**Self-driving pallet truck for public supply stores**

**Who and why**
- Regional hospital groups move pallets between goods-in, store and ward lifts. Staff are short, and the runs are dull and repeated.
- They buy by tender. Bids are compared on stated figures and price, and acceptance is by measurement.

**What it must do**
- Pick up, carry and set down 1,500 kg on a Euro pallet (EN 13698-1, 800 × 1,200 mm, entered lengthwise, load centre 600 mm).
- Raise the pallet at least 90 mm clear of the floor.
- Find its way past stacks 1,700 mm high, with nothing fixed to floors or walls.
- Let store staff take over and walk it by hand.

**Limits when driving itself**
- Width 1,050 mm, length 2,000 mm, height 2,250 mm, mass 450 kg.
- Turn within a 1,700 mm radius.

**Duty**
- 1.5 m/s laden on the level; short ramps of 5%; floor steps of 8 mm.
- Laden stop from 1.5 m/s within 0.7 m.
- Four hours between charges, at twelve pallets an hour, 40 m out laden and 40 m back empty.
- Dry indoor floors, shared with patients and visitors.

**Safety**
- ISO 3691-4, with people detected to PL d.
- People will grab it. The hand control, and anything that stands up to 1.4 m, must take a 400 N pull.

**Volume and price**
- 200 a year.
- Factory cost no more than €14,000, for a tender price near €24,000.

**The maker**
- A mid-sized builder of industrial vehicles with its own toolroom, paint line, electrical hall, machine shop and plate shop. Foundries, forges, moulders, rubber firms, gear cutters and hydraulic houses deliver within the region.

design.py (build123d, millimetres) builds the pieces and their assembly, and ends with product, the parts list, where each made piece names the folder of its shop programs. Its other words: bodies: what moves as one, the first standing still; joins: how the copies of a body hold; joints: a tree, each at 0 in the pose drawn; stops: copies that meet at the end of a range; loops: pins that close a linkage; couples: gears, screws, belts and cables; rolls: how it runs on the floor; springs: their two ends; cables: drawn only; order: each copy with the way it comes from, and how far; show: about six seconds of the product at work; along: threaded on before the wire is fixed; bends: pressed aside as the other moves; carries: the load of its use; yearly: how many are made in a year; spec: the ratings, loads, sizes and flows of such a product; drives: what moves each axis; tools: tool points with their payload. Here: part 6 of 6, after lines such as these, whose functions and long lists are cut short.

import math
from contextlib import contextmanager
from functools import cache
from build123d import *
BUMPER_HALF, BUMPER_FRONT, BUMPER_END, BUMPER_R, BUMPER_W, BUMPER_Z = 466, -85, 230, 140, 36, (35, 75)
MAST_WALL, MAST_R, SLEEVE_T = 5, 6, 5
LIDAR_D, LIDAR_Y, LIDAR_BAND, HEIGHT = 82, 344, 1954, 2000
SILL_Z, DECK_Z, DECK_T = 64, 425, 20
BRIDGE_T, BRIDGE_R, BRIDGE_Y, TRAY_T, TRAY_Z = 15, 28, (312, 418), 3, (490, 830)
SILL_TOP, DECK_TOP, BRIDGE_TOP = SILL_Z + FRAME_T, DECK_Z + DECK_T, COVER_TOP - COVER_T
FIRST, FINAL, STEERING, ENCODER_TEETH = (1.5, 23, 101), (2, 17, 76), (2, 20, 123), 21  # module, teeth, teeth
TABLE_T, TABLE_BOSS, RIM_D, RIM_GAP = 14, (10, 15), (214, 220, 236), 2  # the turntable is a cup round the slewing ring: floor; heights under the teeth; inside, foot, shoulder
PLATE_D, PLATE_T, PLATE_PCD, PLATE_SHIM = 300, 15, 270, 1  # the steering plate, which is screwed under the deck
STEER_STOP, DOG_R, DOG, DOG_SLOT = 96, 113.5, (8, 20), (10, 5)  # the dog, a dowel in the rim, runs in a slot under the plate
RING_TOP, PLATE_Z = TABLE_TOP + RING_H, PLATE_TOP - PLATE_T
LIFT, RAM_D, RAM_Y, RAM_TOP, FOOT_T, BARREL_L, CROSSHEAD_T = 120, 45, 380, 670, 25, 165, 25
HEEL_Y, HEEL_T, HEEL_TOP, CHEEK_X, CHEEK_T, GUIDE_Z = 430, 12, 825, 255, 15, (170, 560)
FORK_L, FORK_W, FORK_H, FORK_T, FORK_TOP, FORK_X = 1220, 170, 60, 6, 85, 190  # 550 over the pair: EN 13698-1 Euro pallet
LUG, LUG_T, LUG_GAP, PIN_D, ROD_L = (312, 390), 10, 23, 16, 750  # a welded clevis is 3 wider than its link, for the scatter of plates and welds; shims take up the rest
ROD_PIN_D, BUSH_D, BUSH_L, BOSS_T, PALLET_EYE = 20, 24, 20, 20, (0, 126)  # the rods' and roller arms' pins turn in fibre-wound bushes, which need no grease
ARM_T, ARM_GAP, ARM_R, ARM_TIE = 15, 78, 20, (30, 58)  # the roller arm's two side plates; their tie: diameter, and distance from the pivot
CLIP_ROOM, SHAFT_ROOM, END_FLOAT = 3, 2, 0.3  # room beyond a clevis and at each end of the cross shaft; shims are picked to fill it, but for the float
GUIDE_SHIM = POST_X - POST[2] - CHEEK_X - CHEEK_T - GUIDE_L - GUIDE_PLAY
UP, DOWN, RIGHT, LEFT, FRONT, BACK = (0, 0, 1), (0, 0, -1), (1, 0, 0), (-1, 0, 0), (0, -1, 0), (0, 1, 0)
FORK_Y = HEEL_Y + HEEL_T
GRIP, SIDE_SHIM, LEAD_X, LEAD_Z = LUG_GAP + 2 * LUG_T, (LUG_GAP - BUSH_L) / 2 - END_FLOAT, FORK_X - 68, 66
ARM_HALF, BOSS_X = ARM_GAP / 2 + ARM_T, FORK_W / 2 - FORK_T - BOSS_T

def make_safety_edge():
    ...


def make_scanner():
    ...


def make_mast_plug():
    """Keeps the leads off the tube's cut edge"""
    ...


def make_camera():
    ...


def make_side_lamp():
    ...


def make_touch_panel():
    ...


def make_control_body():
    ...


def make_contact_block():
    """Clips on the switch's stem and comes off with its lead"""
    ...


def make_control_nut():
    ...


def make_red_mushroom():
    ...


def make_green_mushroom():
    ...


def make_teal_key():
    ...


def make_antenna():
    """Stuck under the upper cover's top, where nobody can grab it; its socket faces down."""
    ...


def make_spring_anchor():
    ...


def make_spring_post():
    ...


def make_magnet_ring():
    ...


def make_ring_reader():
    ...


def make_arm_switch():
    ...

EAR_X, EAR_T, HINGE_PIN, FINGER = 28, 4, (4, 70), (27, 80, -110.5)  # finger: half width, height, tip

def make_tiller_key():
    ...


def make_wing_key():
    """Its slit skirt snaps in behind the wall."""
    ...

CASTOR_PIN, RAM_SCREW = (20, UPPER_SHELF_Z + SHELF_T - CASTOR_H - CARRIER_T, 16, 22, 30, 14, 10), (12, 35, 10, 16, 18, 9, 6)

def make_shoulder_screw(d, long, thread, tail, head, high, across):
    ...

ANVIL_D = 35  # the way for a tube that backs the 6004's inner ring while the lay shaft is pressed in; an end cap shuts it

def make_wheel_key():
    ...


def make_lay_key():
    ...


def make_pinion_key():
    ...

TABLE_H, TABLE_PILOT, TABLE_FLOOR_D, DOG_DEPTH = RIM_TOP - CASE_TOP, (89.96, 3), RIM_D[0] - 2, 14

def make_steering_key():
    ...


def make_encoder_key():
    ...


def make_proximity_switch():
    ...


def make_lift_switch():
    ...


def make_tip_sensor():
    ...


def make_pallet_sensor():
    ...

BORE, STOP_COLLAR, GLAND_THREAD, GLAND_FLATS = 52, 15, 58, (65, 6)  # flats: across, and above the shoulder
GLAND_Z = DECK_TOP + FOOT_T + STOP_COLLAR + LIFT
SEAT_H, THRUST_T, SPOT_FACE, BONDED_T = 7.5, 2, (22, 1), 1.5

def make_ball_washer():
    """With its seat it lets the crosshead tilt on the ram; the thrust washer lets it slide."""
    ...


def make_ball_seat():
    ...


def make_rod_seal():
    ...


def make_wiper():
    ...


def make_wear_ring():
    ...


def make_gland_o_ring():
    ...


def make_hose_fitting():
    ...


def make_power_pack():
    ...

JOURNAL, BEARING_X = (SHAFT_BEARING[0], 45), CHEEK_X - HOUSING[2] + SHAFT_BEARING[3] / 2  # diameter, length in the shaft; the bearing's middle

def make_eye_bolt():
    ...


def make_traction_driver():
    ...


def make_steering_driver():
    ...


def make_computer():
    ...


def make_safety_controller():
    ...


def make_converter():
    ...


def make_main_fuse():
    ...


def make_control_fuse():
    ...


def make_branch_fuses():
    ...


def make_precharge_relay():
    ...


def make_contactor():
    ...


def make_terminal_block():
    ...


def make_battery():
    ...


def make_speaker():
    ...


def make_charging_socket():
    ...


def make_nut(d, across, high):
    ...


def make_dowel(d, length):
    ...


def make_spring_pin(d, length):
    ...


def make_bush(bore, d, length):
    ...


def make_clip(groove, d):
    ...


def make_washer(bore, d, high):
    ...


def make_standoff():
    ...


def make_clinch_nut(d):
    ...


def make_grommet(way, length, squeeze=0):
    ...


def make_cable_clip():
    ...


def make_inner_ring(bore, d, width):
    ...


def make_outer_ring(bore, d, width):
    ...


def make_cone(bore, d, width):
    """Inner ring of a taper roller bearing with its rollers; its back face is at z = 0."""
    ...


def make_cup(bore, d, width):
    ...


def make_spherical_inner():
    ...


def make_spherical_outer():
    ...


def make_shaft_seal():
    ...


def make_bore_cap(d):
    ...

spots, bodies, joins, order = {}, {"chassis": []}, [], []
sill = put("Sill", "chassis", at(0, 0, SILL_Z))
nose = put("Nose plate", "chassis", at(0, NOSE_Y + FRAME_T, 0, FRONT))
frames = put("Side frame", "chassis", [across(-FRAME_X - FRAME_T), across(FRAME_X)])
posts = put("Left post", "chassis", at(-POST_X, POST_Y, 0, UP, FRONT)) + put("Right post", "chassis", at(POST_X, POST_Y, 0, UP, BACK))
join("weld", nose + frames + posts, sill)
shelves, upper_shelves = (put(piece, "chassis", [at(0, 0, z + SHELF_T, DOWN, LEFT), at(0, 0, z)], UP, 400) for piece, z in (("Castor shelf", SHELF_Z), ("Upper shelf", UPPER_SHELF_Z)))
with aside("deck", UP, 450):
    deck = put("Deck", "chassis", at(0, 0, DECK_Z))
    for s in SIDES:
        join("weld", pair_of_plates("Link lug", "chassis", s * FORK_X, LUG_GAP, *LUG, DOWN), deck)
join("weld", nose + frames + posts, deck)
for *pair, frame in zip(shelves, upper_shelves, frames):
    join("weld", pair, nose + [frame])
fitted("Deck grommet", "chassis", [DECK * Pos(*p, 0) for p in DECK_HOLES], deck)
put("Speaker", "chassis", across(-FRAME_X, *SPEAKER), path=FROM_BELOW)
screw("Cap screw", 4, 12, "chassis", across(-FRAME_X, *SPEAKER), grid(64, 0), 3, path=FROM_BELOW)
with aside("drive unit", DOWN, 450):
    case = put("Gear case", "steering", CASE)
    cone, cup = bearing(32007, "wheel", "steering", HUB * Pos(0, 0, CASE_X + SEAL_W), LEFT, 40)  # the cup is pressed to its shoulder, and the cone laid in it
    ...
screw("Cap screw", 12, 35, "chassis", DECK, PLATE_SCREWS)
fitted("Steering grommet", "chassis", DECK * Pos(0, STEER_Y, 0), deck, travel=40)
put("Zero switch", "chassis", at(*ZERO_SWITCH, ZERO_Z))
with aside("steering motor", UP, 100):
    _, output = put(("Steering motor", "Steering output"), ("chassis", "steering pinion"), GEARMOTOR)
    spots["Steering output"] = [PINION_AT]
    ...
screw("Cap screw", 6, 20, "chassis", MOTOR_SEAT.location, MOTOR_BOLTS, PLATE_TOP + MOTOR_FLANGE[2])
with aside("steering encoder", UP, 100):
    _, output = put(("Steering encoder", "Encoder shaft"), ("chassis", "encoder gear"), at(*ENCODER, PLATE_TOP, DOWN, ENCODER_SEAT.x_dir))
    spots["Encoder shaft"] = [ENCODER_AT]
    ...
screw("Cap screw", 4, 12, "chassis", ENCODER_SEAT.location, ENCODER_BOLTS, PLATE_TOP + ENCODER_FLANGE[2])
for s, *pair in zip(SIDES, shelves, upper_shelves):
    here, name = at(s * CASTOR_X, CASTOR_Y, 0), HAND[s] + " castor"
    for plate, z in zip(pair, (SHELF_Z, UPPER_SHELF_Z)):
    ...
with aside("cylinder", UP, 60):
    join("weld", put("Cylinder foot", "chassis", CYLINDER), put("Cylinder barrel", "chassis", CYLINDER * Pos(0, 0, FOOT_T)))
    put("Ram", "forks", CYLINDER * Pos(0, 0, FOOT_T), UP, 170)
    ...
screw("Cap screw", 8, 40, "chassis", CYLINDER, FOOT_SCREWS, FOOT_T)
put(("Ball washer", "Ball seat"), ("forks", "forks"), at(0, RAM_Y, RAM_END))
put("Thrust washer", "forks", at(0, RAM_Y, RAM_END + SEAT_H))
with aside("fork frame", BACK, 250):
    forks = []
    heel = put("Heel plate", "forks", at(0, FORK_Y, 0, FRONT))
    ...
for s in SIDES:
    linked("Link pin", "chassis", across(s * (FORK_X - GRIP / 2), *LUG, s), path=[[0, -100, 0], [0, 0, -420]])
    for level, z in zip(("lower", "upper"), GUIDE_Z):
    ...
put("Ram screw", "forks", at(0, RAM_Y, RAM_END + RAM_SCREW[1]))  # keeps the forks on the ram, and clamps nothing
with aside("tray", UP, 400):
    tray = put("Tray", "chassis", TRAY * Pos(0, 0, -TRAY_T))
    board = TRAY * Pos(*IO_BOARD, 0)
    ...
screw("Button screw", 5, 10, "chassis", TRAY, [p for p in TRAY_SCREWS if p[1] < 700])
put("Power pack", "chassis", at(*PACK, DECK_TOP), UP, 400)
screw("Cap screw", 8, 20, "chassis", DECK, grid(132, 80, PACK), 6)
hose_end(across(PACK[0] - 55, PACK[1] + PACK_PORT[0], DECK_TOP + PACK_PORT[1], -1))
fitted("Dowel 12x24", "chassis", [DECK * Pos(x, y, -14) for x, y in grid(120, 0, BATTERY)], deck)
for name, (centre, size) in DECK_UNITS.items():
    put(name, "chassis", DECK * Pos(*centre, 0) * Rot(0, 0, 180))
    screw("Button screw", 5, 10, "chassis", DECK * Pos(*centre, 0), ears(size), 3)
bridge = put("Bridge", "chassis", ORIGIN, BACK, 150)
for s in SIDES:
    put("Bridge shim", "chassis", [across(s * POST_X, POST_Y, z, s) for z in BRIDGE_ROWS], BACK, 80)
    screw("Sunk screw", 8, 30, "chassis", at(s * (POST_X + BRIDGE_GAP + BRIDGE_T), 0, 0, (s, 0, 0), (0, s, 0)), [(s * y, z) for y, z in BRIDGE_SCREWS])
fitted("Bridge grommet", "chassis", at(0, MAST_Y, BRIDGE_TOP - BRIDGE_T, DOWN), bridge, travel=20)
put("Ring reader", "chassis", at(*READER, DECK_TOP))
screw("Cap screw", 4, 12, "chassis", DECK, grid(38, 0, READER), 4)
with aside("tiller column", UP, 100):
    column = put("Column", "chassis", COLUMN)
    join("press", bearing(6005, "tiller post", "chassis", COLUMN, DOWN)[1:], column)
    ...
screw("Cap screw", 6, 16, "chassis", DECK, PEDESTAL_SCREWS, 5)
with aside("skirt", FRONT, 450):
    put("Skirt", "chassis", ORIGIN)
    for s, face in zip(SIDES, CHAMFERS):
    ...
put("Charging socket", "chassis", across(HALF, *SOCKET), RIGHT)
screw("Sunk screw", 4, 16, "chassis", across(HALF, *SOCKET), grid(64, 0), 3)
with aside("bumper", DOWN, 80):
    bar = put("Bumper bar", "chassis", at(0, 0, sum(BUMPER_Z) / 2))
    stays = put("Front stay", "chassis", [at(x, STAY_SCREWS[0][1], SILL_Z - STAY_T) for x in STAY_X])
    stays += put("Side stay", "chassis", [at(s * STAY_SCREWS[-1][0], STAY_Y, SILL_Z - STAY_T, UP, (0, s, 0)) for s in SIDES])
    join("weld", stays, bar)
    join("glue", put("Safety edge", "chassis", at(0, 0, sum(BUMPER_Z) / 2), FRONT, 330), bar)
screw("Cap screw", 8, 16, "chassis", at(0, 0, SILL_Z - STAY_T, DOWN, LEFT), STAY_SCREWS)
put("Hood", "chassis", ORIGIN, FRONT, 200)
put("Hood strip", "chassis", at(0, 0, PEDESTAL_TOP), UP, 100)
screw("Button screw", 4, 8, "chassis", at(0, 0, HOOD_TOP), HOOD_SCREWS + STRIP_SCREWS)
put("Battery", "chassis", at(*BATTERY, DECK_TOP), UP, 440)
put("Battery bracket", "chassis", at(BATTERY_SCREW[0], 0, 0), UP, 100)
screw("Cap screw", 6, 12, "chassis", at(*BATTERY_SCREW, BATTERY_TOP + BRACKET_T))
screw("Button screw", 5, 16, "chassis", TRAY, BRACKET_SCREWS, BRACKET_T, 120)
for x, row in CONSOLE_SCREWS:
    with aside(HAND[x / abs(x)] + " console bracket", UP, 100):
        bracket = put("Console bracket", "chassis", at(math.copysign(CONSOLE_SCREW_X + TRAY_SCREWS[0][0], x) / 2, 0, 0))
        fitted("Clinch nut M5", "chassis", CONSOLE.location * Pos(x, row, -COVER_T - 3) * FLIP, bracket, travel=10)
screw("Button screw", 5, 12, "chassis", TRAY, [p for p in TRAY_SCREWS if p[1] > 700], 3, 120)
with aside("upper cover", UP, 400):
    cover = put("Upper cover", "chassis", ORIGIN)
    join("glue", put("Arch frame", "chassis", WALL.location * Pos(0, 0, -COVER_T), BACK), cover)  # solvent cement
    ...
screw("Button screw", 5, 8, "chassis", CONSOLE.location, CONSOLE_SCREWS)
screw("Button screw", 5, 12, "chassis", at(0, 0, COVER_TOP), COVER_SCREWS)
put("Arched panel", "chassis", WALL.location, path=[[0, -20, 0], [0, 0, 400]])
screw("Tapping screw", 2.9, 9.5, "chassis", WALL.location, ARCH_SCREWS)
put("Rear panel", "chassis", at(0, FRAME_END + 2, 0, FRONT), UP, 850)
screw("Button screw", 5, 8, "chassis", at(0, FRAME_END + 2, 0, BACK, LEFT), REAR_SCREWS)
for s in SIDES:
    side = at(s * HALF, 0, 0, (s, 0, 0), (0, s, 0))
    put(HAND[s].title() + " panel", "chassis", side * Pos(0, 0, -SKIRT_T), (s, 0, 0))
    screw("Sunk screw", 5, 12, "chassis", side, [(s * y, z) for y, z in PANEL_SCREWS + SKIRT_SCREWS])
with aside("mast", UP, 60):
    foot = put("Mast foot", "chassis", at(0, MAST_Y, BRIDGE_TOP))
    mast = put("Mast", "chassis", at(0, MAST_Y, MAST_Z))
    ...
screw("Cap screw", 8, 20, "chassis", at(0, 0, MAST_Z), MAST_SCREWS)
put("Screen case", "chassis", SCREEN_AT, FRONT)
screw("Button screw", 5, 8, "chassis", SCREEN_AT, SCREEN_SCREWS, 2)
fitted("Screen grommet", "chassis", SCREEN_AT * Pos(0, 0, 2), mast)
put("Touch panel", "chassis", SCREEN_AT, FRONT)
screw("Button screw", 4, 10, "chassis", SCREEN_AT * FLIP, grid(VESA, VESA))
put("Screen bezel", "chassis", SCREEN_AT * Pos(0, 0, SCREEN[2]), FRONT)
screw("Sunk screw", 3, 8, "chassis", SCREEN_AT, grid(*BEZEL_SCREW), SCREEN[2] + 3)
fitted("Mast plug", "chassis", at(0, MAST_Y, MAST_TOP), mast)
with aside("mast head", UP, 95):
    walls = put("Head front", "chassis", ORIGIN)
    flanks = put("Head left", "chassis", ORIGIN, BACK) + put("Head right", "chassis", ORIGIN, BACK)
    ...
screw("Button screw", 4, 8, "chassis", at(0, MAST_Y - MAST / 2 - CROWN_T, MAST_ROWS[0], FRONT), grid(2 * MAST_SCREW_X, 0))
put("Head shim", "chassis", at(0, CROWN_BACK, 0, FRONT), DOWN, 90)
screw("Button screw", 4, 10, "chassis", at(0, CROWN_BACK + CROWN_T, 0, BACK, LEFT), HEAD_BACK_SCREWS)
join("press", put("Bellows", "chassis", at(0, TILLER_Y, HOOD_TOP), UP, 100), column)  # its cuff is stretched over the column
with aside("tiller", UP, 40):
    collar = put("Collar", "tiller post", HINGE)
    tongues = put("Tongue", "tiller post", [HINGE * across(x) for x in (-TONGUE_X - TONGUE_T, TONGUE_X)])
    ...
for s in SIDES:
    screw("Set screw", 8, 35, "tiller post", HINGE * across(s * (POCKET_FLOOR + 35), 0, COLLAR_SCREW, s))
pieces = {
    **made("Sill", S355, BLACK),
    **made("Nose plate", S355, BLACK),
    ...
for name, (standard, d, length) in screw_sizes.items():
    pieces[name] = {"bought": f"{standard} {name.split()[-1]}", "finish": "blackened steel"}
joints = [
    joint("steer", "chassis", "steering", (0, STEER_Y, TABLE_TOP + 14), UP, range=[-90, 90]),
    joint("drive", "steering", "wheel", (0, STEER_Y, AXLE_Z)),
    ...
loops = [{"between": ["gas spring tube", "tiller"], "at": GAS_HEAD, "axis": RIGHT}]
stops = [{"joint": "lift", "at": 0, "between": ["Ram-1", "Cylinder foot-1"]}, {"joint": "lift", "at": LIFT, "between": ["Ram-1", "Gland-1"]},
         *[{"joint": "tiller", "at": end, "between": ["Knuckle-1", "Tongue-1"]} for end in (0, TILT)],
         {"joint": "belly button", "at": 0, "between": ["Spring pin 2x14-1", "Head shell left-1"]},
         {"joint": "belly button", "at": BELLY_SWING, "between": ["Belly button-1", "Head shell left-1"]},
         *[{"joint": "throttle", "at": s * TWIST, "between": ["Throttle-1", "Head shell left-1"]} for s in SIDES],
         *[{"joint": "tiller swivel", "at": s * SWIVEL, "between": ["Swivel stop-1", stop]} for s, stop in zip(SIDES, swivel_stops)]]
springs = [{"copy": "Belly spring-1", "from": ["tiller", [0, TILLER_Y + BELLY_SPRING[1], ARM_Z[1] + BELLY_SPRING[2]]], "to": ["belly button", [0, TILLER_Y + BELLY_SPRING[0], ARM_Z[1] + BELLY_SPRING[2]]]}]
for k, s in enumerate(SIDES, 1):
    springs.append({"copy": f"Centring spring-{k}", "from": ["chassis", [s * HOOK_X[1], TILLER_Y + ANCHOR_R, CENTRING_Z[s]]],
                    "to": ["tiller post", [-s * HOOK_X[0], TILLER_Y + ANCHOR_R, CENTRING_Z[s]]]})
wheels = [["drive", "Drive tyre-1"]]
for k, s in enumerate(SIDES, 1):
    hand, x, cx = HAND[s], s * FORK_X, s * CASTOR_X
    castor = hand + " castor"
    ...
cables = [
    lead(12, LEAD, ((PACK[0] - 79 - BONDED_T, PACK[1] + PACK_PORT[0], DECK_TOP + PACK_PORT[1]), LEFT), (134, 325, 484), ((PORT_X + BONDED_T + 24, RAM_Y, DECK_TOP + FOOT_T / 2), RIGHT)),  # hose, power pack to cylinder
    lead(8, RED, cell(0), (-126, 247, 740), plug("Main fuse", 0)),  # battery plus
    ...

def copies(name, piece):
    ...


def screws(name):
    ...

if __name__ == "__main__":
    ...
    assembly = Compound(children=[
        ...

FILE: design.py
        *copies("Stop switch", make_control_body()),  # Stop switch
        *copies("Stop button", make_red_mushroom()),  # Stop button
        *copies("Start switch", make_control_body()),  # Start switch
        *copies("Start button", make_green_mushroom()),  # Start button
        *copies("Key switch", make_control_body()),  # Key switch
        *copies("Key button", make_teal_key()),  # Key button
        *copies("Control nut", make_control_nut()),  # Control nut
        *copies("Contact block", make_contact_block()),  # Contact block
        *copies("6204 inner ring", make_inner_ring(20, 47, 14)),  # 6204 inner ring
        *copies("6204 outer ring", make_outer_ring(20, 47, 14)),  # 6204 outer ring
        *copies("6005 inner ring", make_inner_ring(25, 47, 12)),  # 6005 inner ring
        *copies("6005 outer ring", make_outer_ring(25, 47, 12)),  # 6005 outer ring
        *copies("6004 inner ring", make_inner_ring(20, 42, 12)),  # 6004 inner ring
        *copies("6004 outer ring", make_outer_ring(20, 42, 12)),  # 6004 outer ring
        *copies("32007 inner ring", make_cone(35, 62, 18)),  # 32007 inner ring
        *copies("32007 outer ring", make_cup(35, 62, 18)),  # 32007 outer ring
        *copies("32005 inner ring", make_cone(25, 47, 15)),  # 32005 inner ring
        *copies("32005 outer ring", make_cup(25, 47, 15)),  # 32005 outer ring
        *copies("Shaft seal", make_shaft_seal()),  # Shaft seal
        *copies("Bore cap", make_bore_cap(47)),  # Bore cap
        *copies("Lay cap", make_bore_cap(ANVIL_D)),  # Lay cap
        *copies("Rod seal", make_rod_seal()),  # Rod seal
        *copies("Wiper", make_wiper()),  # Wiper
        *copies("Gland O-ring", make_gland_o_ring()),  # Gland O-ring
        *copies("Wear ring", make_wear_ring()),  # Wear ring
        *copies("Bonded seal", make_washer(14.7, 21, BONDED_T)),  # Bonded seal
        *copies("Ball washer", make_ball_washer()),  # Ball washer
        *copies("Ball seat", make_ball_seat()),  # Ball seat
        *copies("Thrust washer", make_washer(16, 30, THRUST_T)),  # Thrust washer
        *copies("Hose fitting", make_hose_fitting()),  # Hose fitting
        *copies("Power pack", make_power_pack()),  # Power pack
        *copies("Battery", make_battery()),  # Battery
        *copies("Traction driver", make_traction_driver()),  # Traction driver
        *copies("Steering driver", make_steering_driver()),  # Steering driver
        *copies("Computer", make_computer()),  # Computer
        *copies("Converter", make_converter()),  # Converter
        *copies("Safety controller", make_safety_controller()),  # Safety controller
        *copies("Main fuse", make_main_fuse()),  # Main fuse
        *copies("Control fuse", make_control_fuse()),  # Control fuse
        *copies("Branch fuses", make_branch_fuses()),  # Branch fuses
        *copies("Precharge relay", make_precharge_relay()),  # Precharge relay
        *copies("Contactor", make_contactor()),  # Contactor
        *copies("Terminal block", make_terminal_block()),  # Terminal block
        *copies("Speaker", make_speaker()),  # Speaker
        *copies("Charging socket", make_charging_socket()),  # Charging socket
        *copies("Scanner", make_scanner()),  # Scanner
        *copies("Safety edge", make_safety_edge()),  # Safety edge
        *copies("Camera", make_camera()),  # Camera
        *copies("Side lamp", make_side_lamp()),  # Side lamp
        *copies("Touch panel", make_touch_panel()),  # Touch panel
        *copies("Antenna", make_antenna()),  # Antenna
        *copies("Tiller key", make_tiller_key()),  # Tiller key
        *copies("Wing key", make_wing_key()),  # Wing key
        *copies("Zero switch", make_proximity_switch()),  # Zero switch
        *copies("Lift switch", make_lift_switch()),  # Lift switch
        *copies("Tip sensor", make_tip_sensor()),  # Tip sensor
        *copies("Pallet sensor", make_pallet_sensor()),  # Pallet sensor
        *copies("Arm switch", make_arm_switch()),  # Arm switch
        *copies("Spring anchor", make_spring_anchor()),  # Spring anchor
        *copies("Spring post", make_spring_post()),  # Spring post
        *copies("Magnet ring", make_magnet_ring()),  # Magnet ring
        *copies("Ring reader", make_ring_reader()),  # Ring reader
        *copies("Shoulder screw", make_shoulder_screw(*CASTOR_PIN)),  # Shoulder screw
        *copies("Ram screw", make_shoulder_screw(*RAM_SCREW)),  # Ram screw
        *copies("Eye bolt", make_eye_bolt()),  # Eye bolt
        *copies("Lock nut M16", make_nut(16, 24, 8)),  # Lock nut M16
        *copies("Lock washer", make_washer(17, 25.4, 3.4)),  # Lock washer
        *copies("Post nut", make_nut(24, 36, 12)),  # Post nut
        *copies("Pin clip", make_clip(12, 23)),  # Pin clip
        *copies("Standoff", make_standoff()),  # Standoff
        *copies("Clinch nut M4", make_clinch_nut(4)),  # Clinch nut M4
        *copies("Clinch nut M5", make_clinch_nut(5)),  # Clinch nut M5
        *copies("Deck grommet", make_grommet("deck", DECK_T)),  # Deck grommet
        *copies("Steering grommet", make_grommet("steering", DECK_TOP - RING_TOP)),  # Steering grommet
        *copies("Table grommet", make_grommet("table", TABLE_T + TABLE_PILOT[1])),  # Table grommet
        *copies("Heel grommet", make_grommet("heel", HEEL_T)),  # Heel grommet
        *copies("Bridge grommet", make_grommet("bridge", BRIDGE_T)),  # Bridge grommet
        *copies("Grip grommet", make_grommet("grip", 15, squeeze=0.3)),  # Grip grommet
        *copies("Screen grommet", make_grommet("screen", MAST_WALL + 2)),  # Screen grommet
        *copies("Mast plug", make_mast_plug()),  # Mast plug
        *copies("Cable clip", make_cable_clip()),  # Cable clip
        *copies("Dowel 6x20", make_dowel(6, 20)),  # Dowel 6x20
        *copies("Dowel 4x70", make_dowel(*HINGE_PIN)),  # Dowel 4x70
        *copies("Dowel 10x24", make_dowel(10, 24)),  # Dowel 10x24
        *copies("Dowel 12x24", make_dowel(12, 24)),  # Dowel 12x24
        *copies("Dowel 8x20", make_dowel(*DOG)),  # Dowel 8x20
        *copies("Dowel 8x32", make_dowel(8, 32)),  # Dowel 8x32
        *copies("Dowel 8x75", make_dowel(8, 75)),  # Dowel 8x75
        *copies("Dowel 12x100", make_dowel(12, 100)),  # Dowel 12x100
        *copies("Spring pin 2x14", make_spring_pin(2, 14)),  # Spring pin 2x14
        *copies("Spring pin 5x36", make_spring_pin(5, 36)),  # Spring pin 5x36
        *copies("Spring pin 5x32", make_spring_pin(5, 32)),  # Spring pin 5x32
        *copies("Spring pin 6x55", make_spring_pin(6, 55)),  # Spring pin 6x55
        *copies("Bush 16x20", make_bush(16.04, 18, 20)),  # Bush 16x20
        *copies("Bush 12x20", make_bush(12.04, 14, 20)),  # Bush 12x20
        *copies("Bush 20x20", make_bush(ROD_PIN_D + 0.04, BUSH_D, BUSH_L)),  # Bush 20x20
        *copies("Bush 20x15", make_bush(ROD_PIN_D + 0.04, BUSH_D, ARM_T)),  # Bush 20x15
        *copies("GE 25 inner ring", make_spherical_inner()),  # GE 25 inner ring
        *copies("GE 25 outer ring", make_spherical_outer()),  # GE 25 outer ring
        *copies("Plate shim", make_washer(13, 19, PLATE_SHIM)),  # Plate shim
        *copies("Link pin shims", make_washer(PIN_D + 0.1, 22, CLIP_ROOM - END_FLOAT)),  # Link pin shims
        *copies("Rod pin shims", make_washer(ROD_PIN_D + 0.1, 28, CLIP_ROOM - END_FLOAT)),  # Rod pin shims
        *copies("Link pin side shims", make_washer(PIN_D + 0.1, 22, SIDE_SHIM)),  # Link pin side shims
        *copies("Rod pin side shims", make_washer(ROD_PIN_D + 0.1, 28, SIDE_SHIM)),  # Rod pin side shims
        *copies("Pivot shims", make_washer(ROD_PIN_D + 0.1, 28, BOSS_X - ARM_HALF - END_FLOAT)),  # Pivot shims
        *copies("Shaft shims", make_washer(JOURNAL[0] + 0.1, 35, SHAFT_ROOM - END_FLOAT)),  # Shaft shims
        *copies("Guide shims", make_washer(17, 44, GUIDE_SHIM)),  # Guide shims
        *copies("Wheel key", make_wheel_key()),  # Wheel key
        *copies("Lay key", make_lay_key()),  # Lay key
        *copies("Pinion key", make_pinion_key()),  # Pinion key
        *copies("Encoder key", make_encoder_key()),  # Encoder key
        *copies("Steering key", make_steering_key()),  # Steering key
        *screws("Button screw M3x6"),  # Button screw M3x6
        *screws("Button screw M4x10"),  # Button screw M4x10
        *screws("Button screw M4x8"),  # Button screw M4x8
        *screws("Button screw M5x10"),  # Button screw M5x10
        *screws("Button screw M5x12"),  # Button screw M5x12
        *screws("Button screw M5x16"),  # Button screw M5x16
        *screws("Button screw M5x8"),  # Button screw M5x8
        *screws("Cap screw M10x25"),  # Cap screw M10x25
        *screws("Cap screw M12x35"),  # Cap screw M12x35
        *screws("Cap screw M16x35"),  # Cap screw M16x35
        *screws("Cap screw M4x12"),  # Cap screw M4x12
        *screws("Cap screw M6x12"),  # Cap screw M6x12
        *screws("Cap screw M6x16"),  # Cap screw M6x16
        *screws("Cap screw M6x20"),  # Cap screw M6x20
        *screws("Cap screw M6x40"),  # Cap screw M6x40
        *screws("Cap screw M6x50"),  # Cap screw M6x50
        *screws("Cap screw M8x16"),  # Cap screw M8x16
        *screws("Cap screw M8x20"),  # Cap screw M8x20
        *screws("Cap screw M8x25"),  # Cap screw M8x25
        *screws("Cap screw M8x30"),  # Cap screw M8x30
        *screws("Cap screw M8x40"),  # Cap screw M8x40
        *screws("Cap screw M8x8"),  # Cap screw M8x8
        *screws("Hex screw M16x70"),  # Hex screw M16x70
        *screws("Set screw M8x35"),  # Set screw M8x35
        *screws("Sunk screw M10x25"),  # Sunk screw M10x25
        *screws("Sunk screw M10x35"),  # Sunk screw M10x35
        *screws("Sunk screw M3x8"),  # Sunk screw M3x8
        *screws("Sunk screw M4x10"),  # Sunk screw M4x10
        *screws("Sunk screw M4x16"),  # Sunk screw M4x16
        *screws("Sunk screw M5x12"),  # Sunk screw M5x12
        *screws("Sunk screw M5x16"),  # Sunk screw M5x16
        *screws("Sunk screw M8x30"),  # Sunk screw M8x30
        *screws("Tapping screw 2.9x9.5"),  # Tapping screw 2.9x9.5
        *screws("Tapping screw 3.5x13"),  # Tapping screw 3.5x13
        *screws("Tapping screw 3.5x16"),  # Tapping screw 3.5x16
        *screws("Tapping screw 4.2x16"),  # Tapping screw 4.2x16
    ])

product = {
    "name": "Autonomous pallet truck, 1.5 t",
    "yearly": 200,
    "pieces": pieces,
    "bodies": bodies,
    "joins": joins,
    "joints": joints,
    "stops": stops,
    "loops": loops,
    "couples": [
        {"follows": "lay shaft", "drive": "drive", "ratio": -FINAL[2] / FINAL[1], "between": ["Lay shaft-1", "Final gear-1"]},
        {"follows": "motor rotor", "drive": "lay shaft", "ratio": -FIRST[2] / FIRST[1], "between": ["Motor pinion-1", "First gear-1"]},
        {"follows": "steering pinion", "drive": "steer", "ratio": -STEERING[2] / STEERING[1], "between": ["Steering pinion-1", "Turntable-1"]},
        {"follows": "encoder gear", "drive": "steer", "ratio": -STEERING[2] / ENCODER_TEETH, "between": ["Encoder gear-1", "Turntable-1"]},
    ],
    "springs": springs,
    "bends": [["Switch lever-1", "Belly button-1"]],
    "rolls": {"along": FRONT, "wheels": wheels, "driven_by": "drive"},
    "drives": [
        # 5 N m, 12.5 peak, x 19.6 x 0.94; 3,000 rpm give 1.8 m/s. The brake alone stops the laden truck from 1.5 m/s in 0.5 m
        {"joint": "drive", "by": ["Traction motor-1", "Traction rotor-1"], "rated": 92, "peak": 230, "speed": 900, "brake": True},
        # 1.27 N m x 215.25 x 0.85; the driver holds the peak to the planetary gear's 100 N m. The slot in the steering plate stops it at 96 degrees
        {"joint": "steer", "by": ["Steering motor-1", "Steering output-1"], "rated": 230, "peak": 600, "speed": 84, "brake": False},
        # 45 ram at 135 bar, relief at 140; the rated load needs 18.1 kN with friction. It has no brake: the power pack's check valve holds the load
        {"joint": "lift", "by": ["Cylinder barrel-1", "Ram-1"], "rated": 21400, "peak": 22200, "speed": 27, "brake": True},
    ],
    "tools": [{"on": "Fork-2", "at": [0, FORK_Y + 600, FORK_TOP], "payload_kg": 1500}],
    "carries": [{"on": ["Fork-1", "Fork-2"], "newtons": 14715}],
    "cables": cables,
    "order": order,
    "show": [
        {"move": {"drive": -360}, "seconds": 1.4},
        {"move": {"lift": LIFT}, "seconds": 1.4},
        {"move": {"drive": 0}, "seconds": 1.4},
        {"move": {"steer": 90}, "seconds": 0.8},
        {"move": {"steer": 0, "lift": 0}, "seconds": 1.2},
        {"move": {"tiller": 55}, "seconds": 0.6},
        {"move": {"tiller swivel": 20, "steer": 60, "throttle": 25}, "seconds": 0.6},
        {"move": {"tiller swivel": 0, "steer": 0, "throttle": 0}, "seconds": 0.5},
        {"move": {"tiller": 0}, "seconds": 0.5},
    ],
    "spec": {"size": [2 * BUMPER_HALF, 1750, HEIGHT], "grams": 388000, "volts": 48, "run_hours": 4,
             "loads": [{"in": "Cylinder barrel-1", "bar": 140}, {"joint": "tiller", "newtons": 400}],
             "flows": [{"of": "oil", "bar": 140, "in": [80, RAM_Y, DECK_TOP + FOOT_T / 2], "out": [BORE / 2 - 1.5, RAM_Y, GLAND_Z - 20]}]},
}
